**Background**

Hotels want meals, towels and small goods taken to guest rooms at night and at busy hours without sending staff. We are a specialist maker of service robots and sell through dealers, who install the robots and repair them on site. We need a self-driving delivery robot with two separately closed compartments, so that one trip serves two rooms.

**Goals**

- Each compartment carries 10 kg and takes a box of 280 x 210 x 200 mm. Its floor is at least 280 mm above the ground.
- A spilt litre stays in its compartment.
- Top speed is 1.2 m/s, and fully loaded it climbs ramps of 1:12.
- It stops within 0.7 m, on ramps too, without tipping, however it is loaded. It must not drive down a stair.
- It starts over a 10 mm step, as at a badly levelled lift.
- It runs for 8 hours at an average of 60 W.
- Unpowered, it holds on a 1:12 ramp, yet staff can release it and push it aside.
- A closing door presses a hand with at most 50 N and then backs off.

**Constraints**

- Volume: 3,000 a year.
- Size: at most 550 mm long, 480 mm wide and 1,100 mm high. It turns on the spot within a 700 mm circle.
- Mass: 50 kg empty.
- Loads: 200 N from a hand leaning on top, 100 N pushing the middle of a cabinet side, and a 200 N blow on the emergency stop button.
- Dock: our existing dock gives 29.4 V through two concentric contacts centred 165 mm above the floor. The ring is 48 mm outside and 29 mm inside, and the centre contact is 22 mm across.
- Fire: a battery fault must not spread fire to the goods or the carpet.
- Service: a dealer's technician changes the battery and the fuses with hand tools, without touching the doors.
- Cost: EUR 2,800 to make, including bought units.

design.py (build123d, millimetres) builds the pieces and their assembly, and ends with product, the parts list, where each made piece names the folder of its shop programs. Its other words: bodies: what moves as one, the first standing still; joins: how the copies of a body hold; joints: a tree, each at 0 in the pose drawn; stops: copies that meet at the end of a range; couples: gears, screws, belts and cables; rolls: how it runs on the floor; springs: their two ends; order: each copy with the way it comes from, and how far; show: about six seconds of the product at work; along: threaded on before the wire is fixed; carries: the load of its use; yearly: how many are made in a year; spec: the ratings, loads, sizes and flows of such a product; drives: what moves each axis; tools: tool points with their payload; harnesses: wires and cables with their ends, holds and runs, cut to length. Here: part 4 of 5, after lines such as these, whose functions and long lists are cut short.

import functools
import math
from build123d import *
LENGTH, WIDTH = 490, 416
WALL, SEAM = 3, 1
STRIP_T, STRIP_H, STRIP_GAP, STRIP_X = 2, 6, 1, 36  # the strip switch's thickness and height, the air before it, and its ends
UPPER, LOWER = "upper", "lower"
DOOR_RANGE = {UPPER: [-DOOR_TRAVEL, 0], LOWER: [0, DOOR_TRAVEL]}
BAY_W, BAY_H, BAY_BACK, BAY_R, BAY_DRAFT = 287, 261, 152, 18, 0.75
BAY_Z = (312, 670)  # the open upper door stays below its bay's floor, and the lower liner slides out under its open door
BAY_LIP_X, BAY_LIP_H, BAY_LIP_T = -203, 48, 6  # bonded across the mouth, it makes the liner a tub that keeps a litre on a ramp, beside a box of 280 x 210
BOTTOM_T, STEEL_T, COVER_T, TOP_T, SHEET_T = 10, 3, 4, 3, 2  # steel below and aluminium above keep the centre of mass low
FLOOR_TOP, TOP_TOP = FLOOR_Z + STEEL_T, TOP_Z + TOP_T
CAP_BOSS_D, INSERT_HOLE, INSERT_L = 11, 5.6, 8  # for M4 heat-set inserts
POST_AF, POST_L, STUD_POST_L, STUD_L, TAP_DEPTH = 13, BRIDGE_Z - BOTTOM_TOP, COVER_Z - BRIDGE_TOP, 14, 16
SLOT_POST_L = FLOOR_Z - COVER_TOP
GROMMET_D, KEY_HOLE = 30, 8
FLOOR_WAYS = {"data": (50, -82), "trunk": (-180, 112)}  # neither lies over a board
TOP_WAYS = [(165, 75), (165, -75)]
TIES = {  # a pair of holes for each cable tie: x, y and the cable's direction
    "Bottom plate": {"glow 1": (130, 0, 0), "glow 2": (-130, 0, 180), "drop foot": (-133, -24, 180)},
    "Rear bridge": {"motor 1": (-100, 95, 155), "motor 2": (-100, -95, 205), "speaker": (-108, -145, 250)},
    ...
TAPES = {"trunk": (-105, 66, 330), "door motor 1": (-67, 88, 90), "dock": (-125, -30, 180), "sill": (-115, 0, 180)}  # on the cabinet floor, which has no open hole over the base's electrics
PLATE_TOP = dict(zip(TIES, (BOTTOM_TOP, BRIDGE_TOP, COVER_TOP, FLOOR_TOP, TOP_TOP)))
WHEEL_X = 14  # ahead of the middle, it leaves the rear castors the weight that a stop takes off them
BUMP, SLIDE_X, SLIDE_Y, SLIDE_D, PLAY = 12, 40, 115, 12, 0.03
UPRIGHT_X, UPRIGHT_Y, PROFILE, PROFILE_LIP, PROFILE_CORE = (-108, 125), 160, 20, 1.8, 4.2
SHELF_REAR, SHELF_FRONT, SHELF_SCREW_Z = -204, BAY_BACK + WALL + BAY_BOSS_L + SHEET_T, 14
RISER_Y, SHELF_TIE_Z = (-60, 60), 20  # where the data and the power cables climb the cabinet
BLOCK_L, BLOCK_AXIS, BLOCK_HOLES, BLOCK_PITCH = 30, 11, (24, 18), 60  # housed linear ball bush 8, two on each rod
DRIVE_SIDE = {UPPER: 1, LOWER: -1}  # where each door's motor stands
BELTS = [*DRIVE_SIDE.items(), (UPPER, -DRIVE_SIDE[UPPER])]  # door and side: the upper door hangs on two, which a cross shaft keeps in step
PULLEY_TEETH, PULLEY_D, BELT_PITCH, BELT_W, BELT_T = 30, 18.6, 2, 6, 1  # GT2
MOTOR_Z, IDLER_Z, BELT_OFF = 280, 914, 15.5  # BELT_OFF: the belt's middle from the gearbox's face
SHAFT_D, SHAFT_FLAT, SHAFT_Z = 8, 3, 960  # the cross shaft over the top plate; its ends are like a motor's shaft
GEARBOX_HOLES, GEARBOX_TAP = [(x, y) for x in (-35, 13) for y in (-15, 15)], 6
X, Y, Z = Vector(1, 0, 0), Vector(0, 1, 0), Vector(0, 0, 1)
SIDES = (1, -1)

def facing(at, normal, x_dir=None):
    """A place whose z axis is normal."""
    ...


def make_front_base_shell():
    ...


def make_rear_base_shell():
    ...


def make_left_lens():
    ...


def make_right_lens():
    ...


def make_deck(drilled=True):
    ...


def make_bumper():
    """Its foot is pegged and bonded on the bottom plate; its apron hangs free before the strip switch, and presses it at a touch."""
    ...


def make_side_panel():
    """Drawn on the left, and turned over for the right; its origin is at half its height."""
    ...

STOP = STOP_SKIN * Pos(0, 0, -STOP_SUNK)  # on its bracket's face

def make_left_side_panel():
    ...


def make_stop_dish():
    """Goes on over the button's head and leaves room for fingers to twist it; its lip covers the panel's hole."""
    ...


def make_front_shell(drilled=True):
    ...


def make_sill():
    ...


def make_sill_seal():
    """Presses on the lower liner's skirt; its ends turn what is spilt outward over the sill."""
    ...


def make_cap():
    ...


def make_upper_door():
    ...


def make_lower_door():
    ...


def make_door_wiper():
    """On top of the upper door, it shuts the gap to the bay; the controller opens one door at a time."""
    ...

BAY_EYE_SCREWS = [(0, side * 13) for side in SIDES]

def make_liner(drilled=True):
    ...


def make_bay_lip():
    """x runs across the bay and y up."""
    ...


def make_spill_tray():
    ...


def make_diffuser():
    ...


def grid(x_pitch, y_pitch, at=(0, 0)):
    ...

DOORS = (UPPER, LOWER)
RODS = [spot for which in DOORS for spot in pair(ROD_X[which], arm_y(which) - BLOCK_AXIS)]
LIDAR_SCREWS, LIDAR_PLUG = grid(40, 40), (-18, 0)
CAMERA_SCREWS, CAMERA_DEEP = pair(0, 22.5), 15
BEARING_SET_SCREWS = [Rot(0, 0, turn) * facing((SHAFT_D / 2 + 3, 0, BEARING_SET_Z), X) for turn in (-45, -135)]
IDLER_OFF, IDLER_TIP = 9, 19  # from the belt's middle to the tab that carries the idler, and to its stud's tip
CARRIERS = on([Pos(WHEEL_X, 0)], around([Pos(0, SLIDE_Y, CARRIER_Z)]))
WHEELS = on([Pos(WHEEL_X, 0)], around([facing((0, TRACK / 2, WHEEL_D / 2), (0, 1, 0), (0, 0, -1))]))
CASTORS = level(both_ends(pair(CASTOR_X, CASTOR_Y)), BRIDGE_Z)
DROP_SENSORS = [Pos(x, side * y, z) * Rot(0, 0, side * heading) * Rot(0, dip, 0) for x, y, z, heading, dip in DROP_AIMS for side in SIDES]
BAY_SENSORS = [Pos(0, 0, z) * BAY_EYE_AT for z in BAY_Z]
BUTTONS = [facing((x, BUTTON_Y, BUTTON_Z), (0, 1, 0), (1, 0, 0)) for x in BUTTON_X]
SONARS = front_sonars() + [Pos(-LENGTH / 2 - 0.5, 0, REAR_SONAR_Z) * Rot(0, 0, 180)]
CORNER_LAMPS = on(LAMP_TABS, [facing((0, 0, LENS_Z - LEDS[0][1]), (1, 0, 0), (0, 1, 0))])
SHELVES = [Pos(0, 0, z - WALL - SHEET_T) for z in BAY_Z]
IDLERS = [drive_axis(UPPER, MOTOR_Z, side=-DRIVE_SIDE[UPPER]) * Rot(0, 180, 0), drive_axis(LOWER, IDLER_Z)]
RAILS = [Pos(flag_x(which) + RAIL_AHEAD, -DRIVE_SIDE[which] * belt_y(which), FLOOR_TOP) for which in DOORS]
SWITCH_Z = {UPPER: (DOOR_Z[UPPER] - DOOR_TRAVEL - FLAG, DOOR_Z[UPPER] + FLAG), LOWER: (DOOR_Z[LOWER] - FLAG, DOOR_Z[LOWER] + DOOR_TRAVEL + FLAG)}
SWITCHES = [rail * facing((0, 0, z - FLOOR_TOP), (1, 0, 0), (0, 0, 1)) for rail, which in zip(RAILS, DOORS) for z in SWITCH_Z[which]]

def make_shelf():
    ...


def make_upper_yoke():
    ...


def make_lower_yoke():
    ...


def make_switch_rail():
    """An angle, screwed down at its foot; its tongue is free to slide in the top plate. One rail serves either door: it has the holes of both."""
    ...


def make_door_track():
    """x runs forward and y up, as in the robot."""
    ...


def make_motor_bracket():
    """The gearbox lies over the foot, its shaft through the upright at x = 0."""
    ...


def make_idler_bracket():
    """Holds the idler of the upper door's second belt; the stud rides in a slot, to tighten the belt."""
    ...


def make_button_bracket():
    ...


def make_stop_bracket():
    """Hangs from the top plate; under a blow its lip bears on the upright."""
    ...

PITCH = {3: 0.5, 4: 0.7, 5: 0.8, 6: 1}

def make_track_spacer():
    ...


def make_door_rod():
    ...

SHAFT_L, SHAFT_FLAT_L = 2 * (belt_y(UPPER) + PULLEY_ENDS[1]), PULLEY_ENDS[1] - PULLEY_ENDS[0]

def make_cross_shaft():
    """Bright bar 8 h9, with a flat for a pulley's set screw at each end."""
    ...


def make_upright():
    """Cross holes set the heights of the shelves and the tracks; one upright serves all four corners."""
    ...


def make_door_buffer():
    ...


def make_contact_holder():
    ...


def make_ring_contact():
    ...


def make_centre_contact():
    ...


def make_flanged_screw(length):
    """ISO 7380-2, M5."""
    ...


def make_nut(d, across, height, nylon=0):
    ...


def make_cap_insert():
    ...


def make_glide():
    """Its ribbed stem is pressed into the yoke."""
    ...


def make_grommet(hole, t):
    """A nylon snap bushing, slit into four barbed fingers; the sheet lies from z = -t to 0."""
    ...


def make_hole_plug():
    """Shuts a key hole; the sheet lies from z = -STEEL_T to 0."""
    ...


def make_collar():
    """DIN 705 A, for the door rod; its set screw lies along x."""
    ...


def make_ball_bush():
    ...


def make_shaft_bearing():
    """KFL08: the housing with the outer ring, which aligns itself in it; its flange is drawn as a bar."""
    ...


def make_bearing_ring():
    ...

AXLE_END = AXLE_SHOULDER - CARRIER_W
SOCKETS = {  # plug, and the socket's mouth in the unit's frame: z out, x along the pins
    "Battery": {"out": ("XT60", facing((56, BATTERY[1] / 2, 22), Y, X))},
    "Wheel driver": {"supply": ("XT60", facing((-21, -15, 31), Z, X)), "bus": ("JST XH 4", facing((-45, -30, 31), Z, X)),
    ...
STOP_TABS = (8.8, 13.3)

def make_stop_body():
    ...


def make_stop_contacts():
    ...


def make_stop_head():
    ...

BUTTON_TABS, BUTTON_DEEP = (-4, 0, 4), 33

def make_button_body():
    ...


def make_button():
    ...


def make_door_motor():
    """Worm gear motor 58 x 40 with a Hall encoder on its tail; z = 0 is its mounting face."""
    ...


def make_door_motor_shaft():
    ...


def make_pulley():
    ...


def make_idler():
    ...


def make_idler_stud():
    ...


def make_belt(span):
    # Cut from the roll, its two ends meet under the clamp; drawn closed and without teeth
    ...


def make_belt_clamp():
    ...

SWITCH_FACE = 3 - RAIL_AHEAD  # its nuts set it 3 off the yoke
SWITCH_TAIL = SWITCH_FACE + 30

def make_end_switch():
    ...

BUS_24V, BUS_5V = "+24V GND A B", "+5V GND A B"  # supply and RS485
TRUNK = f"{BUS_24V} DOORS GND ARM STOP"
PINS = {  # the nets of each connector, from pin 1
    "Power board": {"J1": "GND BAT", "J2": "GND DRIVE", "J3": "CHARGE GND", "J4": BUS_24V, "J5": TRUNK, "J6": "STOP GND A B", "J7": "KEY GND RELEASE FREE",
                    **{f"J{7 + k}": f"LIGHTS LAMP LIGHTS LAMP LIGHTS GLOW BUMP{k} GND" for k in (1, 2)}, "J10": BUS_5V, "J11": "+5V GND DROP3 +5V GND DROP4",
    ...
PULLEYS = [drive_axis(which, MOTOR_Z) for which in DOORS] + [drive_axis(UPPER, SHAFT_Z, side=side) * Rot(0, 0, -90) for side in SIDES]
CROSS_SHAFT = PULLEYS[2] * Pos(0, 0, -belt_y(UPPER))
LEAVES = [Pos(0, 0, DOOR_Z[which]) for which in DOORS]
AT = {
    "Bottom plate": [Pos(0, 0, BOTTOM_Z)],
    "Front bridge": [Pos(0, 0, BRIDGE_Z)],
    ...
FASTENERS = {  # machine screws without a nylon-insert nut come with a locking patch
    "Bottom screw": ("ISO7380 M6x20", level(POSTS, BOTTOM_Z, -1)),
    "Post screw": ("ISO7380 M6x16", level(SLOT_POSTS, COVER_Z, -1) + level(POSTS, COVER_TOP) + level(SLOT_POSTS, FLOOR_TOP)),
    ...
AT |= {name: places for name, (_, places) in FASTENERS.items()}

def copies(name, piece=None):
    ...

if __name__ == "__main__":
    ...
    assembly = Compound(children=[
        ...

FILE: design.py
        *copies("Contact holder", make_contact_holder()),  # Contact holder
        *copies("Ring contact", make_ring_contact()),  # Ring contact
        *copies("Centre contact", make_centre_contact()),  # Centre contact
        *copies("Button bracket", make_button_bracket()),  # Button bracket
        *copies("Stop bracket", make_stop_bracket()),  # Stop bracket
        *copies("Stop dish", make_stop_dish()),  # Stop dish
        *copies("Stop body", make_stop_body()),  # Stop body
        *copies("Stop head", make_stop_head()),  # Stop head
        *copies("Stop contacts", make_stop_contacts()),  # Stop contacts
        *copies("Power button body", make_button_body()),  # Power button body
        *copies("Power button", make_button()),  # Power button
        *copies("Button body", make_button_body()),  # Button body
        *copies("Button", make_button()),  # Button
        *copies("Button nut", make_nut(16, 19, 3)),  # Button nut
        *copies("Cover grommet", make_grommet(GROMMET_D, COVER_T)),  # Cover grommet
        *copies("Floor grommet", make_grommet(GROMMET_D, STEEL_T)),  # Floor grommet
        *copies("Top grommet", make_grommet(GROMMET_D, TOP_T)),  # Top grommet
        *copies("Hole plug", make_hole_plug()),  # Hole plug
        *copies("Upright", make_upright()),  # Upright
        *copies("Shelf", make_shelf()),  # Shelf
        *copies("Liner", make_liner()),  # Liner
        *copies("Bay lip", make_bay_lip()),  # Bay lip
        *copies("Spill tray", make_spill_tray()),  # Spill tray
        *copies("Diffuser", make_diffuser()),  # Diffuser
        *copies("Door rod", make_door_rod()),  # Door rod
        *copies("Ball bush", make_ball_bush()),  # Ball bush
        *copies("Collar", make_collar()),  # Collar
        *copies("Door buffer", make_door_buffer()),  # Door buffer
        *copies("Track spacer", make_track_spacer()),  # Track spacer
        *copies("Door track", make_door_track()),  # Door track
        *copies("Glide", make_glide()),  # Glide
        *copies("Upper yoke", make_upper_yoke()),  # Upper yoke
        *copies("Lower yoke", make_lower_yoke()),  # Lower yoke
        *copies("Upper door", make_upper_door()),  # Upper door
        *copies("Lower door", make_lower_door()),  # Lower door
        *copies("Door wiper", make_door_wiper()),  # Door wiper
        *copies("Motor bracket", make_motor_bracket()),  # Motor bracket
        *copies("Door motor", make_door_motor()),  # Door motor
        *copies("Door motor shaft", make_door_motor_shaft()),  # Door motor shaft
        *copies("Pulley", make_pulley()),  # Pulley
        *copies("Idler", make_idler()),  # Idler
        *copies("Idler stud", make_idler_stud()),  # Idler stud
        *copies("Idler bracket", make_idler_bracket()),  # Idler bracket
        *copies("Cross shaft", make_cross_shaft()),  # Cross shaft
        *copies("Shaft bearing", make_shaft_bearing()),  # Shaft bearing
        *copies("Bearing ring", make_bearing_ring()),  # Bearing ring
        *copies("Long belt", make_belt(SHAFT_Z - MOTOR_Z)),  # Long belt
        *copies("Belt", make_belt(IDLER_Z - MOTOR_Z)),  # Belt
        *copies("Belt clamp", make_belt_clamp()),  # Belt clamp
        *copies("Switch rail", make_switch_rail()),  # Switch rail
        *copies("End switch", make_end_switch()),  # End switch
        *copies("Deck", make_deck()),  # Deck
        *copies("Front base shell", make_front_base_shell()),  # Front base shell
        *copies("Rear base shell", make_rear_base_shell()),  # Rear base shell
        *copies("Left lens", make_left_lens()),  # Left lens
        *copies("Right lens", make_right_lens()),  # Right lens
        *copies("Bumper", make_bumper()),  # Bumper
        *copies("Side panel", make_side_panel()),  # Side panel
        *copies("Left side panel", make_left_side_panel()),  # Left side panel
        *copies("Front shell", make_front_shell()),  # Front shell
        *copies("Sill", make_sill()),  # Sill
        *copies("Sill seal", make_sill_seal()),  # Sill seal
        *copies("Cap", make_cap()),  # Cap
        *copies("Bottom screw"),  # Bottom screw
        *copies("Post screw"),  # Post screw
        *copies("Slide rod screw", make_flanged_screw(16)),  # Slide rod screw
        *copies("Axle screw"),  # Axle screw
        *copies("Castor nut"),  # Castor nut
        *copies("Castor screw"),  # Castor screw
        *copies("Strap screw"),  # Strap screw
        *copies("Strap nut"),  # Strap nut
        *copies("Hatch screw"),  # Hatch screw
        *copies("Case screw"),  # Case screw
        *copies("Board screw"),  # Board screw
        *copies("Lamp screw"),  # Lamp screw
        *copies("Bay lamp screw"),  # Bay lamp screw
        *copies("Lidar screw"),  # Lidar screw
        *copies("Sonar screw"),  # Sonar screw
        *copies("Drop sensor screw"),  # Drop sensor screw
        *copies("Bay sensor screw"),  # Bay sensor screw
        *copies("Dock sensor screw"),  # Dock sensor screw
        *copies("Prong nut"),  # Prong nut
        *copies("Prong screw"),  # Prong screw
        *copies("Camera screw"),  # Camera screw
        *copies("Speaker screw"),  # Speaker screw
        *copies("Contact screw"),  # Contact screw
        *copies("Contact nut"),  # Contact nut
        *copies("Terminal screw"),  # Terminal screw
        *copies("Terminal nut"),  # Terminal nut
        *copies("Foot nut"),  # Foot nut
        *copies("Bracket screw"),  # Bracket screw
        *copies("Deck screw"),  # Deck screw
        *copies("Neck screw"),  # Neck screw
        *copies("Stop screw"),  # Stop screw
        *copies("Dish screw"),  # Dish screw
        *copies("Upright screw"),  # Upright screw
        *copies("Door rod screw"),  # Door rod screw
        *copies("Shelf screw", make_flanged_screw(25)),  # Shelf screw
        *copies("Shelf nut"),  # Shelf nut
        *copies("Spacer screw", make_flanged_screw(25)),  # Spacer screw
        *copies("Track screw"),  # Track screw
        *copies("Liner screw"),  # Liner screw
        *copies("Door insert"),  # Door insert
        *copies("Door screw"),  # Door screw
        *copies("Yoke screw"),  # Yoke screw
        *copies("Gearbox screw"),  # Gearbox screw
        *copies("Pulley screw"),  # Pulley screw
        *copies("Collar screw"),  # Collar screw
        *copies("Idler nut"),  # Idler nut
        *copies("Idler bracket screw"),  # Idler bracket screw
        *copies("Bearing screw"),  # Bearing screw
        *copies("Bearing nut"),  # Bearing nut
        *copies("Bearing set screw"),  # Bearing set screw
        *copies("Clamp nut"),  # Clamp nut
        *copies("Clamp screw"),  # Clamp screw
        *copies("Rail screw"),  # Rail screw
        *copies("Switch nut"),  # Switch nut
        *copies("Cap insert", make_cap_insert()),  # Cap insert
        *copies("Cap screw"),  # Cap screw
        *copies("Panel nut"),  # Panel nut
        *copies("Panel screw"),  # Panel screw
        *copies("Front shell nut"),  # Front shell nut
        *copies("Front shell screw"),  # Front shell screw
        *copies("Rear shell nut"),  # Rear shell nut
        *copies("Rear shell screw"),  # Rear shell screw
    ])


# ================================================================ The product
def named(name, first=1, last=None):
    """The names of a piece's copies, from first to last."""
    return [f"{name}-{k}" for k in range(first, (last or len(AT[name])) + 1)]


def share(name, k, of=2):
    """The copies that belong to the k-th of so many like assemblies."""
    count = len(AT[name]) // of
    return named(name, (k - 1) * count + 1, k * count)


def shares(names, k, of=2):
    return [copy for name in names.split(", ") for copy in share(name, k, of)]


def place_of(copy):
    name, _, k = copy.rpartition("-")
    return AT[name][int(k) - 1]


def xyz(v):
    return [round(c, 4) + 0.0 for c in Vector(v)]


def axis_of(place):
    return xyz(Plane(place).z_dir)

def put(what, way=Z, travel=60):
    return {"put": [what] if isinstance(what, str) else what, "from": xyz(way), "travel": travel}


def drive(names, travel=25):
    """Steps that bring copies in along their own axes, one step for each direction."""
    ways = {}
    for copy in names:
        ways.setdefault(tuple(axis_of(place_of(copy))), []).append(copy)
    return [put(some, way, travel) for way, some in ways.items()]


def group(name, *steps):
    return {"group": name, "steps": list(steps)}


def joined(these, those, how):
    """Joins each of these to its own of those, in equal shares."""
    return [[copy, those[k * len(those) // len(these)], how] for k, copy in enumerate(these)]


def made(names, material, finish, **words):
    return {name: {"folder": name.lower().replace(" ", "_"), "material": material, "finish": finish, **words} for name in names.split(", ")}


def unit(what, material, finish, grams, **words):
    return {"bought": what, "material": material, "finish": finish, "grams": grams, **words}


def threads(points, d, z0, z1, male=False, pitch=None):
    return [{"male": male, "d": d, "pitch": pitch or PITCH[d], "from": [x, y, z0], "to": [x, y, z1]} for x, y in points]


def set_screw_thread(z):
    return [{"male": False, "d": 4, "pitch": PITCH[4], "from": [8, 0, z], "to": [4, 0, z]}]


def joint(name, kind, host, place, axis=None, **words):
    return {"name": name, "type": kind, "on": host, "moves": name, "at": xyz(place.position), "axis": xyz(axis) if axis else axis_of(place), **words}


# ================================================================ Wiring
# Rails: BAT, 25.2 V 20 Ah (21 to 29.4 V) from the pack, behind a 20 A fuse. DRIVE, 12 A (15 A peak), through a relay to the wheel driver.
#   DOORS, from DRIVE through a 3 A fuse: 0.53 A for the door that runs, and 0.45 A for each brake, which the power board's controller switches (BRAKE).
#   RELEASE, straight from the pack through a 2 A fuse of its own. The release button passes it (FREE) to the brakes: switched off, stopped, or with any other fuse blown.
#     The robot shuts down at 21 V, which leaves the brakes half an hour; with a dead pack, 24 V on the charging contacts feeds them.
#   +24V, 1.6 A, from a 60 W converter behind a 4 A fuse: computer, touch panel, relay, end switches. A push on the power button starts it, and the controller holds it until they have shut down.
#   LIGHTS, from +24V through a resettable fuse on each large board. +5V, up to 1 A on each: controllers, sensors, Hall encoders.
#   CHARGE, 4 A from the dock's contacts, through a 7.5 A fuse and two diodes side by side.
# Stop button, by the stop lead and the trunk: one contact (STOP) has the wheel driver slow at 1.5 m/s2, 0.8 s and 0.5 m from full speed (down a ramp at 0.8 m/s2, 1 s and 0.4 m from 0.8 m/s), and a closing door back off.
#   The other (ARM) starts a timer that opens the relay 1.5 s later, whatever the controllers do. Without DRIVE the brakes hold: 86 N, against 63 N on a ramp of 1:12.
#   Each front drop sensor breaks STOP too, through a transistor: with 0.1 s of delay the robot stands after 0.6 m of the 0.9 m that they look ahead.
# Hub motors and encoders: wheel driver; brakes: power board; all by the motor leads. Door motors and their encoders: the door board's two bridges, by the door motor leads.
# End switches, safety edges, front sonars and drop sensors, bay sensors, dock sensor, bay lamps: door board.
# Power and brake release buttons, strip switches, rear sonar and drop sensors, corner and floor lamps: power board.
# Lidar, both cameras, speaker, touch panel: computer. One RS485 pair (A, B) links the computer, both boards, the wheel driver, the sonars and the dock sensor.
FREE_LENGTHS = {  # between a harness's ends and holds, in the order of its runs
    "Battery lead": [185, 210], "Drive lead": [135], "Driver bus": [145], "Computer lead": [150], "Rear sonar lead": [100], "Lidar lead": [180, 85],
    "Speaker lead": [210, 70], "Floor camera cable": [270], "Charging lead": [110, 165, 39, 39], "Button loom": [28, 55, 70],
    "Drop sensor loom": [120, 260, 115, 75], "Front lamp loom": [135, 115, 76, 105, 110, 215, 75, 75, 24, 150], "Rear lamp loom": [85, 80, 70, 130, 300, 71, 75, 24, 150],
    "Left motor lead": [155, 75, 110, 225, 85], "Right motor lead": [155, 75, 110, 175, 105], "Trunk": [190, 100], "Door motor lead 1": [80, 50], "Door motor lead 2": [65, 55],
    "Sonar lead 1": [105, 95], "Sonar lead 2": [90, 90], "Sonar lead 3": [115, 95], "Drop sensor lead 1": [130], "Drop sensor lead 2": [135], "Dock sensor lead": [95, 95], "Sill lead": [85, 165],
    "Upper end switches": [100, 107, 107, 175, 180, 120, 44, 46], "Lower end switches": [100, 107, 107, 150, 140, 100, 44, 45],
    "Stop lead": [100, 145, 123, 123, 123, 123, 64], "Cabinet loom": [105, 100, 110, 85, 180, 110, 85, 140, 275, 108, 140, 91, 93, 135, 90, *[120, 150, 118, 118, 55] * 2],
    "Data cables": [85, 95, 185, 110, 265, 110, 145, 115, 102, 295, 89],
}
COLOURS = {"GND": "black", "A": "white", "B": "blue", "LAMP": "grey", "GLOW": "violet", "STOP": "orange", "ARM": "brown", "U": "yellow", "V": "green", "W": "blue",
           **dict.fromkeys(("BAT", "DRIVE", "DOORS", "CHARGE", "LIGHTS", "BRAKE", "RELEASE", "+24V", "+5V"), "red")}
HARNESSES = []


def header(copy, ref):
    return {"board": copy, "ref": ref, "keyed": "label"}


def end_at(copy, by, place, **words):
    return {"on": copy, "by": by, "at": xyz(place.position), "out": axis_of(place), "row": xyz(Plane(place).x_dir), **words}


def plug(copy, socket="out"):
    by, mouth = SOCKETS[copy.rpartition("-")[0]][socket]
    return end_at(copy, by, place_of(copy) * mouth, keyed="label")


def tabs(copy, by, points, out):
    """Single wire ends at points in the copy's own frame."""
    own = place_of(copy)
    middle = sum(map(Vector, points), Vector()) / len(points)
    return end_at(copy, by, own * facing(middle, out), pins={str(k): xyz((own * Pos(point)).position) for k, point in enumerate(points, 1)})


def tie(name, lift=2):
    if name in TAPES:
        x, y, turn = TAPES[name]
        return {"by": "tape", "on": "Cabinet floor-1", "at": [x, y, FLOOR_TOP + lift], "along": xyz(X.rotate(Axis.Z, turn))}
    plate = next(plate for plate in TIES if name in TIES[plate])
    x, y, turn = TIES[plate][name]
    return {"tie": f"{plate}-1", "at": [x, y, PLATE_TOP[plate] + lift], "along": xyz(X.rotate(Axis.Z, turn))}


def fork(at, along):
    return {"at": list(at), "along": xyz(along)}


def wires(nets, a, b, size, amps, first=1, far=1):
    """Wires from pin first of end a onward, to pin far of end b onward."""
    return [[net, f"{a}.{first + k}", f"{b}.{far + k}", f"{size} {COLOURS.get(net, ('yellow', 'green')[k % 2])}", 0.05 if net in ("A", "B") else amps] for k, net in enumerate(nets.split())]


def harness(name, after, ends, holds, runs, cover="sleeve", **leads):
    lengths, laid = iter(FREE_LENGTHS.get(name, [0] * 20)), []
    for run in runs:
        via = [word for stop in run[:-1] for word in ([stop, next(lengths)] if isinstance(stop, str) else [xyz(stop)])] + [run[-1]]
        laid.append({"via": via, "cover": cover} if cover else via)
    HARNESSES.append({"name": name, "after": after, "ends": ends, "holds": holds, "runs": laid, **leads})


def lead(name, after, a, way, b, nets, size, amps, cover="twisted"):
    """A harness without branches; way lists points and the names of ties."""
    harness(name, after, {"a": a, "b": b}, {stop: tie(stop) for stop in way if isinstance(stop, str)}, [["a", *way, "b"]], cover, wires=wires(nets, "a", "b", size, amps))


def power(ref):
    return header("Power board-1", ref)


def doors(ref):
    return header("Door board-1", ref)


CHASSIS, CABINET, FRAME = "Button nut-3", "Board screw-10", "Clamp screw-6"
harness("Battery lead", CHASSIS, {"a": power("J1"), "b": plug("Battery-1")}, {"t": tie("battery", -COVER_T - 4)},  # its slack lets the plug come out of the hatch with the pack
        [["a", (-16, 132, 238), (0, 96, 230), (5, 80, 195), (15, 76, 164), "t", (82, 60, 166), (98, 50, 124), (100, 56, 76), (82, 74, 52), "b"]], "braid",
        wires=wires("GND BAT", "a", "b", "AWG14 silicone", 14.2))
lead("Drive lead", CHASSIS, power("J2"), [(-128, 0, 238), (-128, -19, 215), (-129, -21, 181), (-141, -21, 165)], plug("Wheel driver-1", "supply"), "GND DRIVE", "AWG14 silicone", 12, None)
lead("Driver bus", CHASSIS, power("J6"), [(-152, 12, 215), (-138, -28, 205), (-125, -30, 181), (-129, -42, 158)], plug("Wheel driver-1", "bus"), "STOP GND A B", "AWG26", 0.05)
lead("Computer lead", CHASSIS, power("J4"), [(-22, 46, 216), (-6, 15, 212), (-30, -18, 212), (-52, -28, 209)], plug("Computer-1", "supply"), BUS_24V, "AWG22", 1.2)
lead("Rear sonar lead", CHASSIS, power("J10"), [(-165, 42, 216), (-200, 5, 215)], plug("Sonar-4"), BUS_5V, "AWG26", 0.05)
lead("Lidar lead", CHASSIS, plug("Lidar-1"), [(158, 4, 168), (116, 7, 166), (103, 6, 181), (88, -2, 199), "lidar", (-25, -26, 198)], plug("Computer-1", "lidar"), "+5V GND RX TX", "AWG26", 0.4)
lead("Speaker lead", CHASSIS, plug("Computer-1", "speaker"), [(-135, -34, 212), (-119, -30, 200), (-118, -28, 181), (-108, -55, 155), (-100, -110, 121), "speaker", (-135, -176, 112)],
     tabs("Speaker terminals-1", "solder", [(x, -17.7, -9.25) for x in (-3, 3)], -Y), "SPK+ SPK-", "AWG26", 0.9)
harness("Floor camera cable", CHASSIS, {"a": plug("Floor camera-1"), "b": plug("Computer-1", "floor camera")}, {},
        [["a", (135, -2, 135), (104, -5, 160), (101, -5, 185), (80, -20, 210), (30, -60, 205), "b"]], None, cables=[{"kind": "USB cable", "d": 4, "from": "a", "to": "b", "amps": 0.4}])
harness("Charging lead", CHASSIS, {"a": power("J3"), "plus": end_at("Centre contact-1", "ring M5", facing(place_of("Terminal nut-1").position, -Z, X)),
                                   "minus": end_at("Terminal screw-1", "ring M3", facing(place_of("Terminal screw-1").position, -Z, X))},
        {"charge": tie("charge", 2.5), "y": fork((-205, 9, 144), -X)},
        [["a", (-32, 18, 222), (-28, -3, 202), (-44, -12, 188), "charge", (-108, -12, 197), (-121, -12, 181), (-130, -2, 163), (-170, 8, 148), "y"],
         ["y", (-226, 2, 141), "plus"], ["y", (-226, 17, 141), "minus"]], None,
        wires=wires("CHARGE", "a", "plus", "AWG18 silicone", 4) + wires("GND", "a", "minus", "AWG18 silicone", 4, 2))
harness("Button loom", CHASSIS, {"a": power("J7"), **{name: tabs(copy, "solder", [(x, 0, -BUTTON_DEEP) for x in BUTTON_TABS[:2]], -Z) for copy, name in (("Power button body-1", "key"), ("Button body-1", "free"))}},
        {"y": fork((-100, 118, 216), Y)}, [["a", "y"], ["y", (-110, 145, 215), "key"], ["y", (-132, 142, 215), "free"]], None,
        wires=wires("KEY GND", "a", "key", "AWG24", 0.01) + wires("RELEASE FREE", "a", "free", "AWG24", 1.1, 3))
harness("Drop sensor loom", CHASSIS, {"a": power("J11"), "s3": plug("Drop sensor-3"), "s4": plug("Drop sensor-4")},
        {"t": tie("drop"), "foot": tie("drop foot", 2.5)},
        [["a", (-160, 110, 218), (-168, 90, 200), (-171, 60, 187), "t", (-160, 0, 191), (-137, -11, 194), (-127, -16, 181), (-103, -24, 152), (-96, -24, 105), (-102, -24, 60), "foot"],
         ["foot", (-144, -12, 58), (-150, 18, 66), (-168, 38, 66), "s3"], ["foot", (-146, -27, 55), (-165, -36, 67), "s4"]], "braid",
        wires=wires("+5V GND DROP3", "a", "s3", "AWG26", 0.05) + wires("+5V GND DROP4", "a", "s4", "AWG26", 0.05, 4))

LAMP_WAYS = {
    1: [["a", (-35, 108, 212), (22, 100, 196), "front"], ["front", (115, 104, 186), "lamp 1"], ["front", (78, 78, 186), (77, 58, 186), "front way"],
        ["front way", (74, -20, 186), "front cross", (110, -106, 186), "lamp 2"], ["front way", (82, 9, 193), (92, 5, 181), (94, 3, 110), (98, 0, 58), "glow 1"]],
    2: [["a", (-163, 76, 222), (-168, 62, 198), "rear"], ["rear", (-206, 72, 186), (-203, 98, 186), "lamp 4"], ["rear", (-202, 48, 186), "rear way"],
        ["rear way", (-177, -45, 186), (-176, -85, 186), "lamp 3"], ["rear way", (-160, -26, 192), (-125, -38, 196), (-113, -24, 194), (-116, -20, 180), (-98, -10, 150), (-95, -2, 100), (-99, 0, 58), "glow 2"]],
}
for k, (end, side) in enumerate((("Front", 1), ("Rear", -1)), 1):
    lamps = (2 * k - 1, 2 * k)
    harness(f"{end} lamp loom", CHASSIS,
            {"a": power(f"J{7 + k}"), **{f"l{n}": header(f"Lamp board-{n}", "J1") for n in lamps}, "glow": header(f"Glow board-{k}", "J1"),
             "strip": tabs(f"Strip switch-{k}", "lead", [(LENGTH / 2 - 13, y, STRIP_H) for y in SIDES], Z)},
            {stop: tie(stop) for run in LAMP_WAYS[k] for stop in run[1:] if isinstance(stop, str)},
            [*LAMP_WAYS[k], *[[f"lamp {n}", *[(CORNER_LAMPS[n - 1] * Pos(0, v, w)).position for v, w in ((8, -16), (19, -4))], f"l{n}"] for n in lamps],
             [f"glow {k}", "glow"], [f"glow {k}", (side * 146, 6, 56), (side * 190, 5, 60), (side * 226, 1, 52), "strip"]], "tape",
            wires=[*wires("LIGHTS LAMP", "a", f"l{lamps[0]}", "AWG24", 0.02), *wires("LIGHTS LAMP", "a", f"l{lamps[1]}", "AWG24", 0.02, 3),
                   *wires("LIGHTS GLOW", "a", "glow", "AWG24", 0.02, 5), *wires(f"BUMP{k} GND", "a", "strip", "AWG26", 0.01, 7)])

for k, (hand, side) in enumerate((("Left", 1), ("Right", -1)), 1):
    in_bore = [Vector(r, 0, AXLE_END).rotate(Axis.Z, 360 * n / count) for r, count in ((1.5, 3), (3.4, 7)) for n in range(count)]
    harness(f"{hand} motor lead", CHASSIS,
            {"m": tabs(f"Hub axle-{k}", "lead", in_bore, -Z), "p": plug("Wheel driver-1", f"phases {k}"), "e": plug("Wheel driver-1", f"encoder {k}"), "b": power(f"J{11 + k}")},
            {"t": tie(f"motor {k}", 3.5), "cover": tie(f"brake {k}")},
            [["m", (WHEEL_X - 8, side * 74, 72), (-28, side * 65, 90), (-66, side * 78, 111), "t"], ["t", (-132, side * 104, 121), (-147, side * 92, 126), "p"],
             ["t", (-135, side * 114, 117), (-166, side * 95, 125), "e"],
             ["t", (-118, side * 102, 125), (-116, side * 78, 158), (-120, side * 14 - 21, 168), (-119, side * 8 - 21, 182), (-106, side * 12 - 15, 192), "cover", (-62, side * 10 - 4, 204), (-60 - side * 5, 20, 220), "b"]], "braid",
            wires=wires("U V W", "m", "p", "AWG18 silicone", 7) + wires("+5V GND QA QB QZ", "m", "e", "AWG28", 0.05, 4) + wires("BRAKE GND", "m", "b", "AWG24", 0.55, 9))

lead("Trunk", CABINET, power("J5"), [(-146, 103, 226), (-174, 110, 234), (-181, 112, 253), (-166, 102, 273), (-134, 83, 263), "trunk", (-70, 45, 274), (-54, 33, 290)], doors("J1"), TRUNK, "AWG22", 0.8)
for k, way in enumerate(([(-38, 55, 284), (-60, 66, 270), "door motor 1", (-67, 114, 278)], [(3, -42, 282), "door motor 2", (20, -99, 278)]), 1):
    lead(f"Door motor lead {k}", CABINET, doors(f"J{1 + k}"), way, plug(f"Door motor-{k}"), PINS["Door board"][f"J{1 + k}"], "AWG24", 0.55, "sleeve")
for k, y in enumerate((48, 10, -28), 1):
    lead(f"Sonar lead {k}", CABINET, doors(f"J{8 + k}"), [(82, y, 280), f"sonar {k}", (SONARS[k - 1] * Pos(-45, 0, 0)).position], plug(f"Sonar-{k}"), BUS_5V, "AWG26", 0.05)
for k, y in enumerate((24, -8), 1):
    lead(f"Drop sensor lead {k}", CABINET, doors(f"J{12 + k}"), [(80, y, 284), (DROP_SENSORS[k - 1] * Pos(-48, 0, 20)).position], plug(f"Drop sensor-{k}"), f"+5V GND DROP{k}", "AWG26", 0.05)
lead("Dock sensor lead", CABINET, doors("J15"), [(-58, -20, 282), (-90, -29, 266), "dock", (-178, -6, 258)], plug("Dock sensor-1"), BUS_5V, "AWG26", 0.05)
lead("Sill lead", CABINET, doors("J16"), [(-58, 0, 282), (-86, 0, 264), "sill", (-150, 14, 257), (-185, 20, 270), (-220, 3, 281)], plug("Lower safety edge-1"), "HAND1 GND", "AWG26", 0.01)

for k, (which, way, split_at) in enumerate(((UPPER, [(88, -174, 312), (88, -158, 296), (50, -112, 294)], (38, -62, 290)), (LOWER, [(-68, 157, 307), (-60, 142, 299), (-35, 112, 295)], (-12, 82, 290))), 1):
    rail, side = RAILS[k - 1].position, -DRIVE_SIDE[which]
    low, high = SWITCH_Z[which]
    harness(f"{which.title()} end switches", "Switch nut-8",
            {**{f"s{n}": end_at(f"End switch-{2 * k - 2 + n}", "lead", SWITCHES[2 * k - 3 + n] * Pos(0, 0, SWITCH_TAIL)) for n in (1, 2)}, **{f"j{n}": doors(f"J{1 + 2 * k + n}") for n in (1, 2)}},
            {**{f"t{n}": {"tie": f"Switch rail-{k}", "at": [rail.X + 4.6, rail.Y, z], "along": [0, 0, -1]} for n, z in enumerate((high - 80, (high + low) / 2 - 10, low + 60, 340), 1)}, "y": fork(split_at, -side * Y)},
            [["s2", (rail.X + SWITCH_TAIL + 11, rail.Y, high - 15), "t1", "t2", "t3", (rail.X + 9, rail.Y - 10, low), "t4", *way, "y"], ["s1", (rail.X + SWITCH_TAIL + 11, rail.Y, low - 15), "t4"], ["y", "j1"], ["y", "j2"]], None,
            cables=[{"kind": "3x0.14 cable", "d": 2.9, "from": f"s{n}", "to": f"j{n}",
                     "cores": [["+24V", "1", "1", "brown", 0.01], ["GND", "2", "2", "blue", 0.01], [f"END{2 * k - 2 + n}", "3", "3", "black", 0.01]]} for n in (1, 2)])


def riser_ties(y, off):
    """A tie on each shelf, and tape on each liner's back."""
    ties = {f"t{k}": {"tie": f"Shelf-{k}", "at": xyz((shelf * Pos(SHELF_FRONT + off, y, SHELF_TIE_Z)).position), "along": [0, 0, 1]} for k, shelf in enumerate(SHELVES, 1)}
    return ties | {f"g{k}": {"by": "tape", "on": f"Liner-{k}", "at": [BAY_BACK + WALL + off, y, z + 120], "along": [0, 0, 1]} for k, z in enumerate(BAY_Z, 1)}


STOP_TIES = {f"t{n}": {"tie": "Upright-3", "at": [UPRIGHT_X[1] - PROFILE / 2 - 2.5, UPRIGHT_Y - 5, z], "along": [0, 0, 1]} for n, z in enumerate(range(350, 831, 120), 1)}
harness("Stop lead", FRAME, {"a": doors("J12"), "b": tabs("Stop contacts-1", "solder", [(x, y, -34) for x, y in grid(*STOP_TABS)], (0, 2, -1))}, {"floor": tie("stop"), **STOP_TIES},
        [["a", (20, 58, 288), (42, 82, 270), "floor", (100, 144, 272), (112, 156, 305), *STOP_TIES, (104, 151, 852), "b"]], wires=wires(PINS["Door board"]["J12"], "a", "b", "AWG24", 0.01))
ROOF_TAPES = {f"r{k}{n}": {"by": "tape", "on": f"Liner-{k}", "at": xyz((sensor * Pos(x, 0, 2)).position), "along": xyz(-Plane(sensor).x_dir)}
              for k, sensor in enumerate(BAY_SENSORS, 1) for n, x in enumerate((290, 175, 60), 1)}
EDGE_TIES = {f"edge {n}": tie(f"edge {n}") for n in range(1, 5)}
# The touch panel's two leads lie in loops on the top plate, long enough to plug in with the cap held 200 up; taped under the cap, they pass over the cross shaft
CAP_TAPES = {socket: {"by": "tape", "on": "Cap-1", "at": [82, plug("Display-1", socket)["at"][1], 994], "along": [-1, 0, 0]} for socket in ("supply", "data")}
harness("Cabinet loom", FRAME, {"a": doors("J8"), "panel": plug("Display-1", "supply"), "edge": plug("Upper safety edge-1"),
                                **{f"l{k}": header(f"Lamp board-{4 + k}", "J1") for k in (1, 2)}, **{f"s{k}": plug(f"Bay sensor-{k}") for k in (1, 2)}},
        {**riser_ties(RISER_Y[1], 3), **{f"y{k}": fork((169, RISER_Y[1], z + 200), Z) for k, z in enumerate(BAY_Z, 1)}, "floor": tie("cabinet", 3), "top": tie("panel"), "cap": CAP_TAPES["supply"], **ROOF_TAPES, **EDGE_TIES},
        [["a", (60, 56, 290), (90, 58, 274), "floor", (148, 66, 272), (167, 62, 299), "t1", "g1", "y1", "t2", "g2", "y2", (165, 75, 940), (152, 66, 955), "top",
          (98, 32, 951), (84, 56, 956), (104, 80, 962), (134, 62, 972), (142, 22, 982), (130, -20, 987), (106, -30, 992), "cap", "panel"],
         ["top", (104, 48, 946), (106, 95, 944), (96, 128, 944), *EDGE_TIES, (-222, 30, 953), (-232, 8, 961), "edge"],
         *[run for k, z in enumerate(BAY_Z, 1) for run in ([f"y{k}", (168, 50, z + 245), (166, 30, z + 258), (161, 6, z + 256), f"l{k}"],
                                                           [f"y{k}", (166, 60, z + 248), (146, 46, z + 260), (120, 10, z + 259), f"r{k}1", f"r{k}2", f"r{k}3", f"s{k}"])]], "braid",
        wires=[*wires("LIGHTS LAMP", "a", "l1", "AWG24", 0.02), *wires("LIGHTS LAMP", "a", "l2", "AWG24", 0.02, 3), *wires("+24V GND", "a", "panel", "AWG22", 0.4, 5),
               *wires("+5V GND HAND1", "a", "s1", "AWG26", 0.05, 7), *wires("+5V GND HAND2", "a", "s2", "AWG26", 0.05, 10), *wires("HAND2 GND", "a", "edge", "AWG26", 0.01, 13)])
harness("Data cables", FRAME, {"usb": plug("Computer-1", "depth camera"), "net": plug("Computer-1", "display"), "camera": plug("Depth camera-1"), "panel": plug("Display-1", "data")},
        {**riser_ties(RISER_Y[0], 4), "y1": fork((*FLOOR_WAYS["data"], 245), Z), "y2": fork((*TOP_WAYS[1], 925), Z), "top": tie("data"), "cap": CAP_TAPES["data"]},
        [["usb", (35, -86, 210), "y1"], ["net", (35, -100, 210), "y1"], ["y1", (72, -78, 282), (138, -68, 283), (168, -61, 304), "t1", "g1", "t2", "g2", "y2"],
         ["y2", (172, -84, 956), (200, -90, 964), (220, -76, 958), "camera"],
         ["y2", (166, -75, 946), (153, -60, 959), (134, -44, 950), "top", (86, -22, 950), (76, 8, 954), (98, 28, 960), (138, 22, 966), (150, -16, 974), (130, -58, 984), (106, -70, 991), "cap", "panel"]], None,
        cables=[{"kind": "USB cable", "d": 4, "from": "usb", "to": "camera", "amps": 0.4}, {"kind": "Cat6", "d": 4, "from": "net", "to": "panel"}])

WHITE, BLACK = "#f4f2ef paint", "black paint"
MIDDLE = [(0, 0)]
HUB_MOTOR = "hub servo motor 5.5 inch, 24 V 150 W, 5 N m, with 1024-line encoder and spring-applied 3 N m brake"
CASTOR = "swivel castor, top plate 76 x 70, 75 x 25 polyurethane, 22 trail, 60 kg"
GEAR_MOTOR = "worm gear motor 24 V 100 rpm, 0.65 N m, 58 x 40, shaft 8 mm, with Hall encoder; clockwise, seen from the shaft, with plus on pin 1"
IDLER = "toothed idler pulley GT2, 30 teeth, with ball bearings on an M5 stud"
SHAFT_BEARING = "self-aligning flange ball bearing KFL08, bore 8, with two set screws"
TIMING_BELT = "timing belt round-tooth 2 mm, 6 wide, open"
STOP_BUTTON = "emergency stop button 16 mm, 30 mm head, twist release, 2 NC"
PUSH_BUTTON = "panel push button 16 mm, latching, flush, 3 A"
POWER_BUTTON = "panel push button 16 mm, momentary, flush, 3 A"
LOUDSPEAKER = "full-range loudspeaker 40 x 40 x 18, 4 ohm, 3 W"
PANEL_PC = "Android touch panel 10.1 inch, 1280 x 800, 24 V 10 W, with Wi-Fi and 4G"
FLOOR_EYE = "time-of-flight depth camera with infrared lamp, USB, 5 V 2 W"
SAFETY_EDGE = "soft safety edge switch 10 x 5, 3 N, normally open, with 8k2 end resistor"
FLANGED = "flanged button head screw, ISO 7380 part 2, M5 x"
DRIVES = list(enumerate(("left", "right"), 1))
BAYS = list(enumerate(DOORS, 1))
CORNERS = range(1, 5)
BRIDGES = ["Front bridge-1", "Rear bridge-1"]
BELT_FEED = PULLEY_TEETH * BELT_PITCH / 360  # mm a degree

PIECES = {
    **made("Side panel, Left side panel, Front shell, Sill, Cap, Upper door, Lower door", "ABS", WHITE),
    # With the steel plates, the base's shells, deck and lenses are the fire enclosure of the pack and the power board
    **made("Front base shell, Rear base shell", "ABS V0", WHITE),
    **made("Deck", "ABS V0", "#ecebe9 plastic"),
    **made("Left lens, Right lens", "PC V0", "#dff1ff plastic"),
    **made("Liner", "ABS", "#ecebe9 plastic"),
    **made("Bay lip", "acrylic", "#ecebe9 plastic"),
    **made("Spill tray", "PP", "#d9dadb plastic"),
    **made("Diffuser, Glow window", "acrylic", "#dff1ff plastic"),
    **made("Stop dish", "ABS", "yellow plastic"),
    **made("Bumper", "rubber EPDM", "#2b3442 rubber"),
    **made("Door wiper, Sill seal", "rubber EPDM", "#d9dadb rubber"),
    **made("Bottom plate, Battery tray, Front bridge, Rear bridge, Cover plate", "mild steel S235", BLACK),
    **made("Cabinet floor", "mild steel S235", WHITE),
    **made("Motor bracket, Idler bracket, Button bracket, Stop bracket, Drop bracket, Battery strap, Battery side, Left battery side", "mild steel S235", "zinc steel"),
    **made("Track spacer", "free-cutting steel 11SMnPb30", "zinc steel"),
    **made("Cross shaft", "free-cutting steel 11SMnPb30", "blackened steel"),
    **made("Door track", "aluminium 5052-H32", "black anodised aluminium"),
    **made("Top plate, Shelf, Switch rail, Upper yoke, Lower yoke", "aluminium 5052-H32", "aluminium"),
    **made("Carrier, Axle clamp", "aluminium 6061-T6", "aluminium"),
    **made("Post", "aluminium 6061-T6", "aluminium", threads=threads(MIDDLE, 6, 0, TAP_DEPTH) + threads(MIDDLE, 6, POST_L, POST_L - TAP_DEPTH)),
    **made("Slot post", "aluminium 6061-T6", "aluminium", threads=threads(MIDDLE, 6, 0, TAP_DEPTH) + threads(MIDDLE, 6, SLOT_POST_L, SLOT_POST_L - TAP_DEPTH)),
    **made("Stud post", "aluminium 6061-T6", "aluminium", threads=threads(MIDDLE, 6, -2, -STUD_L, male=True) + threads(MIDDLE, 6, STUD_POST_L, STUD_POST_L - TAP_DEPTH)),
    **made("Upright", "aluminium 6063-T6", "aluminium"),
    **made("Slide rod, Door rod", "hardened shaft steel", "steel"),
    **made("Spring", "spring steel", "blackened steel"),
    **made("Spring seat", "acetal (POM)", "white plastic"),
    **made("Buffer, Door buffer", "rubber NR", "black rubber"),
    **made("Battery pad", "foam", "dark grey foam"),
    **made("Contact holder", "ABS V0", "black plastic"),
    **made("Ring contact, Centre contact", "copper", "copper"),
    **made("Power board, Door board", "FR4", "green plastic"),
    **made("Lamp board, Glow board", "FR4", "white plastic"),
    "Hub axle": unit(HUB_MOTOR, "steel", "steel", 120),
    "Hub stator": unit(HUB_MOTOR, "steel", "copper", 1250),
    "Hub encoder": unit(HUB_MOTOR, "FR4", "green plastic", 10),
    "Hub brake": unit(HUB_MOTOR, "steel", "blackened steel", 440),
    "Hub brake disc": unit(HUB_MOTOR, "steel", "steel", 40),
    "Hub bearing": unit(HUB_MOTOR, "steel", "steel", 40),
    "Hub magnets": unit(HUB_MOTOR, "neodymium", "nickel", 170),
    "Hub rotor": unit(HUB_MOTOR, "aluminium", "aluminium", 560),
    "Tyre": unit(HUB_MOTOR, "rubber", "black rubber", 280),
    "Castor plate": unit(CASTOR, "zinc steel", "zinc steel", 153),
    "Castor fork": unit(CASTOR, "zinc steel", "zinc steel", 194),
    "Castor wheel": unit(CASTOR, "polyurethane", "grey plastic", 87),
    "Bush": unit("compact linear ball bush 12 x 19 x 28, sealed, 620 N", "steel", "steel", 18),
    "Battery": unit("lithium-ion battery pack 25.2 V 20 Ah, with protection board and thermistor", "PVC", "blue plastic", 3400),
    "Wheel driver": unit("two-channel hub servo motor driver 24 V, 15 A a channel, with stop input, RS485", "aluminium", BLACK, 450),
    "Computer": unit("fanless navigation computer 24 V 20 W, with inertial unit and audio amplifier", "aluminium", "dark grey paint", 650),
    "Lidar": unit("lidar scanner 360 degrees 30 m, 5 V 2 W", "PC", "black plastic", 190, threads=threads(LIDAR_SCREWS, 4, 0, 8)),
    "Sonar": unit("ultrasonic range sensor pair 40 kHz, 5 V 0.1 W, RS485", "ABS", "#1e2a3a plastic", 22),
    "Drop sensor": unit("laser time-of-flight cliff sensor, 3 degree beam, 0.03 to 2.5 m, 100 Hz, 5 V 0.35 W, output high while it sees the floor", "ABS", "black plastic", 9),
    "Bay sensor": unit("infrared time-of-flight hand sensor, a fan of 8 zones, 70 x 5 degrees, 5 V 0.2 W, open-drain output", "ABS", "black plastic", 5, threads=threads(BAY_EYE_SCREWS, 3, 0, 5)),
    "Upper safety edge": unit(f"{SAFETY_EDGE}, 425 long", "rubber", "black rubber", 20),
    "Lower safety edge": unit(f"{SAFETY_EDGE}, 400 long", "rubber", "#d9dadb rubber", 19),
    "Dock sensor": unit("infrared docking receiver with two eyes, 5 V 0.1 W, RS485", "ABS", "#1e2a3a plastic", 9),
    "Floor camera": unit(FLOOR_EYE, "aluminium", "aluminium", 95),
    "Floor camera window": unit(FLOOR_EYE, "PC", "dark grey plastic", 0.3),
    "Depth camera": unit("stereo depth camera 80 x 17 x 15, USB, 5 V 2 W", "aluminium", BLACK, 45, threads=threads(CAMERA_SCREWS, 3, CAMERA_DEEP, CAMERA_DEEP - 6)),
    "Display": unit(PANEL_PC, "glass", "black plastic", 890),
    "Speaker frame": unit(LOUDSPEAKER, "zinc steel", "zinc steel", 27),
    "Speaker magnet": unit(LOUDSPEAKER, "hard ferrite", "black ferrite", 16),
    "Speaker cone": unit(LOUDSPEAKER, "paper", "black paper", 0.8, flexible=True),
    "Speaker terminals": unit(LOUDSPEAKER, "tinned brass on fibre board", "tin", 0.38),
    "Strip switch": unit("ribbon safety switch 6 x 2, 24 V, normally open, with 8k2 end resistor", "rubber", "yellow rubber", 18),
    "Stop body": unit(STOP_BUTTON, "pa6", "black plastic", 5, threads=threads(MIDDLE, 16, -0.5, -9.5, True, 1)),
    "Stop head": unit(STOP_BUTTON, "pa6", "red plastic", 6),
    "Stop contacts": unit(STOP_BUTTON, "pa6", "grey plastic", 5),
    "Power button body": unit(POWER_BUTTON, "stainless steel 304", "stainless steel", 13.7, threads=threads(MIDDLE, 16, 0, -15, True, 1)),
    "Power button": unit(POWER_BUTTON, "stainless steel 304", "stainless steel", 2.3),
    "Button body": unit(PUSH_BUTTON, "stainless steel 304", "stainless steel", 13.7, threads=threads(MIDDLE, 16, 0, -15, True, 1)),
    "Button": unit(PUSH_BUTTON, "stainless steel 304", "stainless steel", 2.3),
    "Button nut": unit("panel nut M16 x 1", "brass", "nickel", 2.4, threads=threads(MIDDLE, 16, 0, 3, pitch=1)),
    "Standoff": unit("male-female hexagon standoff M3 x 8 + 6, 5.5 across flats, brass", "brass", "brass", 1.8, threads=threads(MIDDLE, 3, -0.75, -6, True) + threads(MIDDLE, 3, 8, 2)),
    "Sonar standoff": unit("male-female hexagon standoff M3 x 15 + 6, 5.5 across flats, brass", "brass", "brass", 3.3, threads=threads(MIDDLE, 3, -0.75, -6, True) + threads(MIDDLE, 3, 15, 9)),
    "Cover grommet": unit("nylon snap bushing for a 30 mm hole, 4 mm panel", "pa6", "black plastic", 1.2),
    "Floor grommet": unit("nylon snap bushing for a 30 mm hole, 3 mm panel", "pa6", "black plastic", 1.2),
    "Top grommet": unit("nylon snap bushing for a 30 mm hole, 3 mm panel", "pa6", "black plastic", 1.2),
    "Hole plug": unit("silicone blanking plug for an 8 mm hole", "silicone", "black rubber", 0.4),
    "Slide rod screw": unit(f"{FLANGED} 16", "steel", "zinc steel", 3.5, threads=threads(MIDDLE, 5, 0, -16, True)),
    **dict.fromkeys(("Shelf screw", "Spacer screw"), unit(f"{FLANGED} 25", "steel", "zinc steel", 4.7, threads=threads(MIDDLE, 5, 0, -25, True))),
    "Cap insert": unit("knurled brass heat-set bush for a 5.6 hole, 6.3 over the knurls, 8 long, tapped M4", "brass", "brass", 1.1, threads=threads(MIDDLE, 4, 0, -INSERT_L)),
    "Glide": unit("push-in glide button, head 12 x 3.5, ribbed stem for a 4.5 hole", "acetal (POM)", "black plastic", 0.6),
    "Ball bush": unit("housed linear ball bush 8, block 34 x 30 x 22, 274 N", "aluminium", "aluminium", 52, threads=threads(grid(*BLOCK_HOLES), 4, 0, 8)),
    "Collar": unit("set collar DIN 705 A 8", "steel", "zinc steel", 9, threads=set_screw_thread(0)),
    "Door motor": unit(GEAR_MOTOR, "zinc alloy", "zinc alloy", 400, threads=threads(GEARBOX_HOLES, 4, 0, -GEARBOX_TAP)),
    "Door motor shaft": unit(GEAR_MOTOR, "steel", "steel", 18),
    "Pulley": unit("toothed drive pulley GT2, 30 teeth, for an 8 mm D shaft, tapped M4", "aluminium", "aluminium", 8, threads=set_screw_thread(-8)),
    "Idler": unit(IDLER, "aluminium", "aluminium", 8),
    "Idler stud": unit(IDLER, "steel", "zinc steel", 8, threads=threads(MIDDLE, 5, IDLER_OFF, IDLER_TIP, True)),
    "Shaft bearing": unit(SHAFT_BEARING, "zinc alloy", "zinc alloy", 24),
    "Bearing ring": unit(SHAFT_BEARING, "steel", "steel", 6, threads=[{"male": False, "d": 3, "pitch": PITCH[3], "from": xyz((screw * Pos(0, 0, -1)).position), "to": xyz((screw * Pos(0, 0, -3)).position)}
                                                                      for screw in BEARING_SET_SCREWS]),
    "Long belt": unit(f"{TIMING_BELT}, 1420 long", "rubber", "black rubber", 11, flexible=True),
    "Belt": unit(f"{TIMING_BELT}, 1328 long", "rubber", "black rubber", 10, flexible=True),
    "Belt clamp": unit("toothed clamp plate for a 6 mm GT2 belt", "aluminium", "aluminium", 5),
    "End switch": unit("inductive proximity switch M8 x 1, 24 V, NPN, factor 1 (6 mm range on aluminium too), with lead", "brass", "nickel", 12, threads=threads(MIDDLE, 8, SWITCH_FACE, SWITCH_TAIL - 3, True, 1)),
    **{name: {"bought": standard} for name, (standard, _) in FASTENERS.items()},
}
PIECES["Front shell screw"]["finish"] = PIECES["Neck screw"]["finish"] = "blackened steel"

BODIES, JOINTS, STOPS, COUPLES, MOTORS = {"frame": []}, [], [], [], []
for k, hand in DRIVES:
    slide, wheel = f"{hand} suspension", f"{hand} wheel"
    BODIES[slide] = shares("Carrier, Bush, Axle clamp, Axle screw, Spring seat, Hub axle, Hub stator, Hub encoder, Hub brake", k)
    BODIES[wheel] = shares("Hub rotor, Hub magnets, Hub brake disc, Hub bearing, Tyre", k)  # the bearings' inner rings stand still with the axle
    JOINTS += [joint(slide, "slide", "frame", CARRIERS[k - 1], range=[-BUMP, BUMP]), joint(wheel, "hinge", slide, WHEELS[k - 1], Y)]  # a wheel droops only where the floor falls away
    STOPS += [{"joint": slide, "at": -BUMP, "between": [f"Carrier-{k}", f"Buffer-{k + 1}"]}, {"joint": slide, "at": BUMP, "between": [f"Spring seat-{2 * k}", f"Buffer-{4 + 2 * k}"]}]
    MOTORS.append({"joint": wheel, "by": [f"Hub stator-{k}", f"Hub magnets-{k}"], "rated": 5, "peak": 9, "speed": 980, "brake": True})  # 1.2 m/s
for k in CORNERS:
    swivel, wheel = f"castor swivel {k}", f"castor wheel {k}"
    BODIES |= {swivel: [f"Castor fork-{k}"], wheel: [f"Castor wheel-{k}"]}
    JOINTS += [joint(swivel, "hinge", "frame", CASTORS[k - 1]), joint(wheel, "hinge", swivel, place_of(f"Castor wheel-{k}"), Y)]
for (k, which), belt in zip(BAYS, ("Long belt-1", "Belt-1")):
    leaf, pulley, idler = f"{which} door", f"{which} pulley", f"{which} idler"
    BODIES[leaf] = [f"{which.title()} door-1", f"{which.title()} yoke-1", *shares("Ball bush, Yoke screw, Door insert, Door screw", k), *shares("Belt clamp, Clamp nut, Clamp screw", k, 3)]
    BODIES |= {pulley: [f"Door motor shaft-{k}", f"Pulley-{k}", f"Pulley screw-{k}"], idler: [f"Idler-{k}"]}
    JOINTS += [joint(leaf, "slide", "frame", LEAVES[k - 1] * Pos(*RODS[2 * k - 2]), range=DOOR_RANGE[which]),
               joint(pulley, "hinge", "frame", PULLEYS[k - 1], Y), joint(idler, "hinge", "frame", IDLERS[k - 1], Y)]
    STOPS += [{"joint": leaf, "at": end, "between": [bush, buffer]} for end, bush, buffer in zip(DOOR_RANGE[which], share("Ball bush", 3 * k - 2, 4), share("Door buffer", k))]
    # The motor turns the pulley, and the belt's clamped strand lifts the door; here the pulley follows the door
    COUPLES.append({"follows": pulley, "drive": leaf, "ratio": 1 / BELT_FEED, "between": [f"Pulley-{k}", f"Belt clamp-{k}"], "belt": belt})
    # Lifting, the bridge allows 0.53 A: less 0.15 A idle and through a worm of 35 %, 32 N at the belt against a door's 14 N. Lowering, it allows 0.28 A. Either door closes with under 30 N
    MOTORS.append({"joint": leaf, "by": [f"Door motor-{k}", f"Door motor shaft-{k}"], "rated": 32, "peak": 32, "speed": 95})
BODIES["upper door"] += named("Glide") + ["Door wiper-1"] + shares("Belt clamp, Clamp nut, Clamp screw", 3, 3)
BODIES["cross shaft"] = ["Cross shaft-1"] + named("Pulley", 3) + named("Pulley screw", 3) + named("Bearing ring") + named("Bearing set screw")
JOINTS.append(joint("cross shaft", "hinge", "frame", CROSS_SHAFT, Y))
COUPLES += [{"follows": "cross shaft", "drive": "upper pulley", "between": ["Pulley-3", "Pulley-1"], "belt": "Long belt-1"},
            {"follows": "upper idler", "drive": "cross shaft", "between": ["Idler-1", "Pulley-4"], "belt": "Long belt-2"},
            {"follows": "lower idler", "drive": "lower pulley", "between": ["Idler-2", "Pulley-2"], "belt": "Belt-1"}]

BODIES |= {"stop button": ["Stop head-1"], "power button": ["Power button-1"], "release button": ["Button-1"]}
# The power button springs back, the other two latch inside themselves, and the stop button is twisted to let go; only the strokes are listed
JOINTS += [joint(name, "slide", "frame", place, -Y, range=[0, travel]) for name, place, travel in zip(("stop button", "power button", "release button"), (STOP, *BUTTONS), (4, 2.5, 2.5))]

CHASSIS_ORDER = [
    {"put": ["Bottom plate-1"]}, put(named("Glow window")), *drive(named("Standoff", 16)), put(named("Glow board")), *drive(named("Lamp screw", 1, 4)),
    group("rear sensors", {"put": ["Drop bracket-1"]}, put(named("Drop sensor", 3)), *drive(named("Drop sensor screw", 5))), put("@rear sensors"), *drive(named("Bracket screw", 7)),
    put(named("Post") + named("Slide rod")), *drive(named("Bottom screw") + named("Slide rod screw", 1, 4)), put(named("Buffer", 1, 4), travel=160),
    *[group(f"{hand} carrier", {"put": [f"Carrier-{k}"]}, *drive(share("Bush", k))) for k, hand in DRIVES], *[put(f"@{hand} carrier", travel=190) for _, hand in DRIVES],
    *[put(shares("Hub axle, Hub stator, Hub encoder, Hub brake, Hub brake disc, Hub bearing, Hub magnets, Hub rotor, Tyre", k), -Z, 120) for k, _ in DRIVES],
    put(named("Axle clamp"), -Z, 40), *drive(named("Axle screw"), 50),
    put(named("Spring seat"), travel=90), put(named("Spring"), travel=90), put(named("Buffer", 5, 8), travel=15),
    group("contacts", {"put": ["Contact holder-1"]}, *drive(["Ring contact-1", "Centre contact-1"]), *drive(named("Contact screw") + ["Contact nut-1", "Standoff-15"]),
          *drive(["Terminal screw-1", "Terminal nut-1"])),
    *[group(f"{end} castors", {"put": [f"{end.title()} bridge-1"]}, *drive(shares("Castor nut, Prong nut", k), 10),
            *[put(shares("Castor plate, Castor fork, Castor wheel", n, 4), -Z) for n in (2 * k - 1, 2 * k)], *drive(share("Castor screw", k))) for k, end in ((1, "front"), (2, "rear"))],
    put("@front castors", travel=190), put("@rear castors", travel=190), *drive(named("Stud post")),
    put("Wheel driver-1", travel=90), *drive(named("Case screw", 1, 4)), *drive(shares("Speaker frame, Speaker magnet, Speaker cone, Speaker terminals, Floor camera, Floor camera window", 1, 1), 30),
    put("@contacts", -X, 30), *drive(named("Speaker screw") + named("Prong screw")),
    group("cover", {"put": ["Cover plate-1"]}, *drive(shares("Front shell nut, Rear shell nut", 1)), put(named("Cover grommet"), travel=15), put(named("Slot post") + ["Lidar-1"]),
          *drive(named("Post screw", 1, 6) + named("Lidar screw")), *drive(named("Standoff", 1, 10) + named("Sonar standoff"))),
    put("@cover", travel=170), *drive(named("Slide rod screw", 5)), *drive(named("Post screw", 7, 14)),  # with the wheels hanging, the rods' screws catch before the springs bear, and draw the plate down
    put(["Power board-1", "Computer-1", "Sonar-4", "Button bracket-1"], travel=80), *drive(named("Lamp board", 1, 4)),
    *drive(named("Board screw", 1, 6) + named("Case screw", 5) + named("Sonar screw", 7) + named("Bracket screw", 1, 2) + named("Lamp screw", 5)),
    put(["Power button body-1", "Power button-1"], Y), put(["Button body-1", "Button-1"], Y), *drive(named("Button nut", 2), 35),
    put("Deck-1", travel=80), *drive(named("Deck screw"), 50),
]
STOP_OUT = Plane(STOP).z_dir
CABINET_ORDER = [
    group("cabinet frame", {"put": ["Cabinet floor-1"]}, *drive(named("Foot nut") + named("Panel nut") + shares("Front shell nut, Rear shell nut", 2)),
          put(named("Floor grommet") + named("Hole plug"), travel=15), put(named("Drop sensor", 1, 2)), *drive(named("Drop sensor screw", 1, 4)),
          put(named("Motor bracket") + named("Sonar", 1, 3) + named("Switch rail") + ["Idler bracket-1", "Dock sensor-1"]),
          *drive(named("Bracket screw", 3, 6) + named("Sonar screw", 1, 6) + named("Standoff", 11, 14) + named("Rail screw") + named("Idler bracket screw") + named("Dock sensor screw")),
          put(shares("Idler, Idler stud", 1), -Y, 15), *drive(["Idler nut-1"]),
          put(shares("Door motor, Door motor shaft", 1), -Y, 20), put(shares("Door motor, Door motor shaft", 2), Y, 20),
          *drive(named("Gearbox screw"), 12), *drive(named("Pulley", 1, 2), 13), *drive(named("Pulley screw", 1, 2), 8),
          put(named("Upright") + named("Door rod")), *drive(named("Upright screw", 1, 4) + named("Door rod screw", 1, 4)),
          *drive(named("Track spacer", 1, 2)), *drive(named("Spacer screw", 1, 2), 30)),
    put("@cabinet frame"), *drive(named("Post screw", 15) + named("Neck screw")), put("Door board-1"), *drive(named("Board screw", 7)),
    *drive(named("End switch"), 15), *drive(named("Switch nut")[::2], 22), *drive(named("Switch nut")[1::2], 14),
    *[step for k, travel in ((1, 660), (2, 310)) for step in (
        group(f"shelf {k}", {"put": [f"Shelf-{k}"]}, *drive(share("Shelf nut", k))), put(f"@shelf {k}", travel=travel), *drive(share("Shelf screw", k), 30))],
    *[group(f"bay {k}", {"put": [f"Liner-{k}"]}, put(f"Diffuser-{k}", -X, 380), put(f"Bay lip-{k}", -X), put(f"Lamp board-{4 + k}", X), put(f"Bay sensor-{k}"),
            *drive(shares("Bay lamp screw, Bay sensor screw", k))) for k in (1, 2)],
    group("upper yoke", {"put": ["Upper yoke-1"]}, *drive(named("Clamp nut", 1, 2) + named("Clamp nut", 5) + named("Glide"))),
    group("lower yoke", {"put": ["Lower yoke-1"]}, *drive(named("Clamp nut", 3, 4))),
    *[group(f"{which} leaf", {"put": [f"{which.title()} door-1"]}, *drive(share("Door insert", k)), put(f"@{which} yoke", X, 90), *drive(share("Door screw", k)),
            *drive(share("Ball bush", k)), *drive(share("Yoke screw", k))) for k, which in BAYS],
    *drive(named("Track spacer", 3, 4)), *drive(named("Spacer screw", 3, 4), 30), put("@bay 1", -X, 420), {"put": ["Spill tray-1"], "path": [[0, 0, BAY_LIP_H + 2], [-420, 0, 0]]},
    put(named("Collar")[::2], travel=540), *drive(named("Collar screw")[::2], 50), put(named("Door buffer")[::2], travel=540),
    put("@lower leaf", travel=650), put("Door buffer-4", travel=190), put("Collar-4", travel=190), *drive(["Collar screw-4"], 50),
    *drive(named("Track spacer", 5)), *drive(named("Spacer screw", 5), 30), put("Door track-1", Y), put("Door track-2", -Y), *drive(named("Track screw")),
    put("@bay 2", -X, 420), {"put": ["Spill tray-2"], "path": [[0, 0, BAY_LIP_H + 2], [-420, 0, 0]]}, *drive(named("Liner screw")),
    put("@upper leaf", travel=380), put("Door wiper-1"), put("Door buffer-2", travel=190), put("Collar-2", travel=190), *drive(["Collar screw-2"], 50),
    group("stop", {"put": ["Stop bracket-1"]}, put(["Stop body-1", "Stop head-1"], STOP_OUT), *drive(["Button nut-1"]), put("Stop contacts-1", -STOP_OUT, 15)),
    group("top", {"put": ["Top plate-1"]}, put(named("Top grommet"), travel=15), put(shares("Idler, Idler stud", 2), Y, 15), *drive(["Idler nut-2"]),
          *drive(named("Shaft bearing") + named("Bearing ring")), *drive(named("Bearing screw")), *drive(named("Bearing nut")), put("Cross shaft-1", Y, SHAFT_L + 30),
          *drive(named("Bearing set screw"), 8), *drive(named("Pulley", 3)), *drive(named("Pulley screw", 3), 8),
          put("Depth camera-1", X), put("@stop", -Z), put("Upper safety edge-1", -Z), *drive(named("Camera screw") + named("Stop screw"))),
    put("@top", travel=110), *drive(named("Upright screw", 5) + named("Door rod screw", 5)),
    {"put": named("Long belt") + named("Belt"), "in_place": "threaded"}, *[{"put": [clamp], "path": [[5, 0, 0], [0, 0, 70]]} for clamp in named("Belt clamp")],
    *[{"put": share("Clamp screw", k, 3), "path": [[32, 0, 0], [0, side * 80, 0]]} for k, (_, side) in enumerate(BELTS, 1)],
]
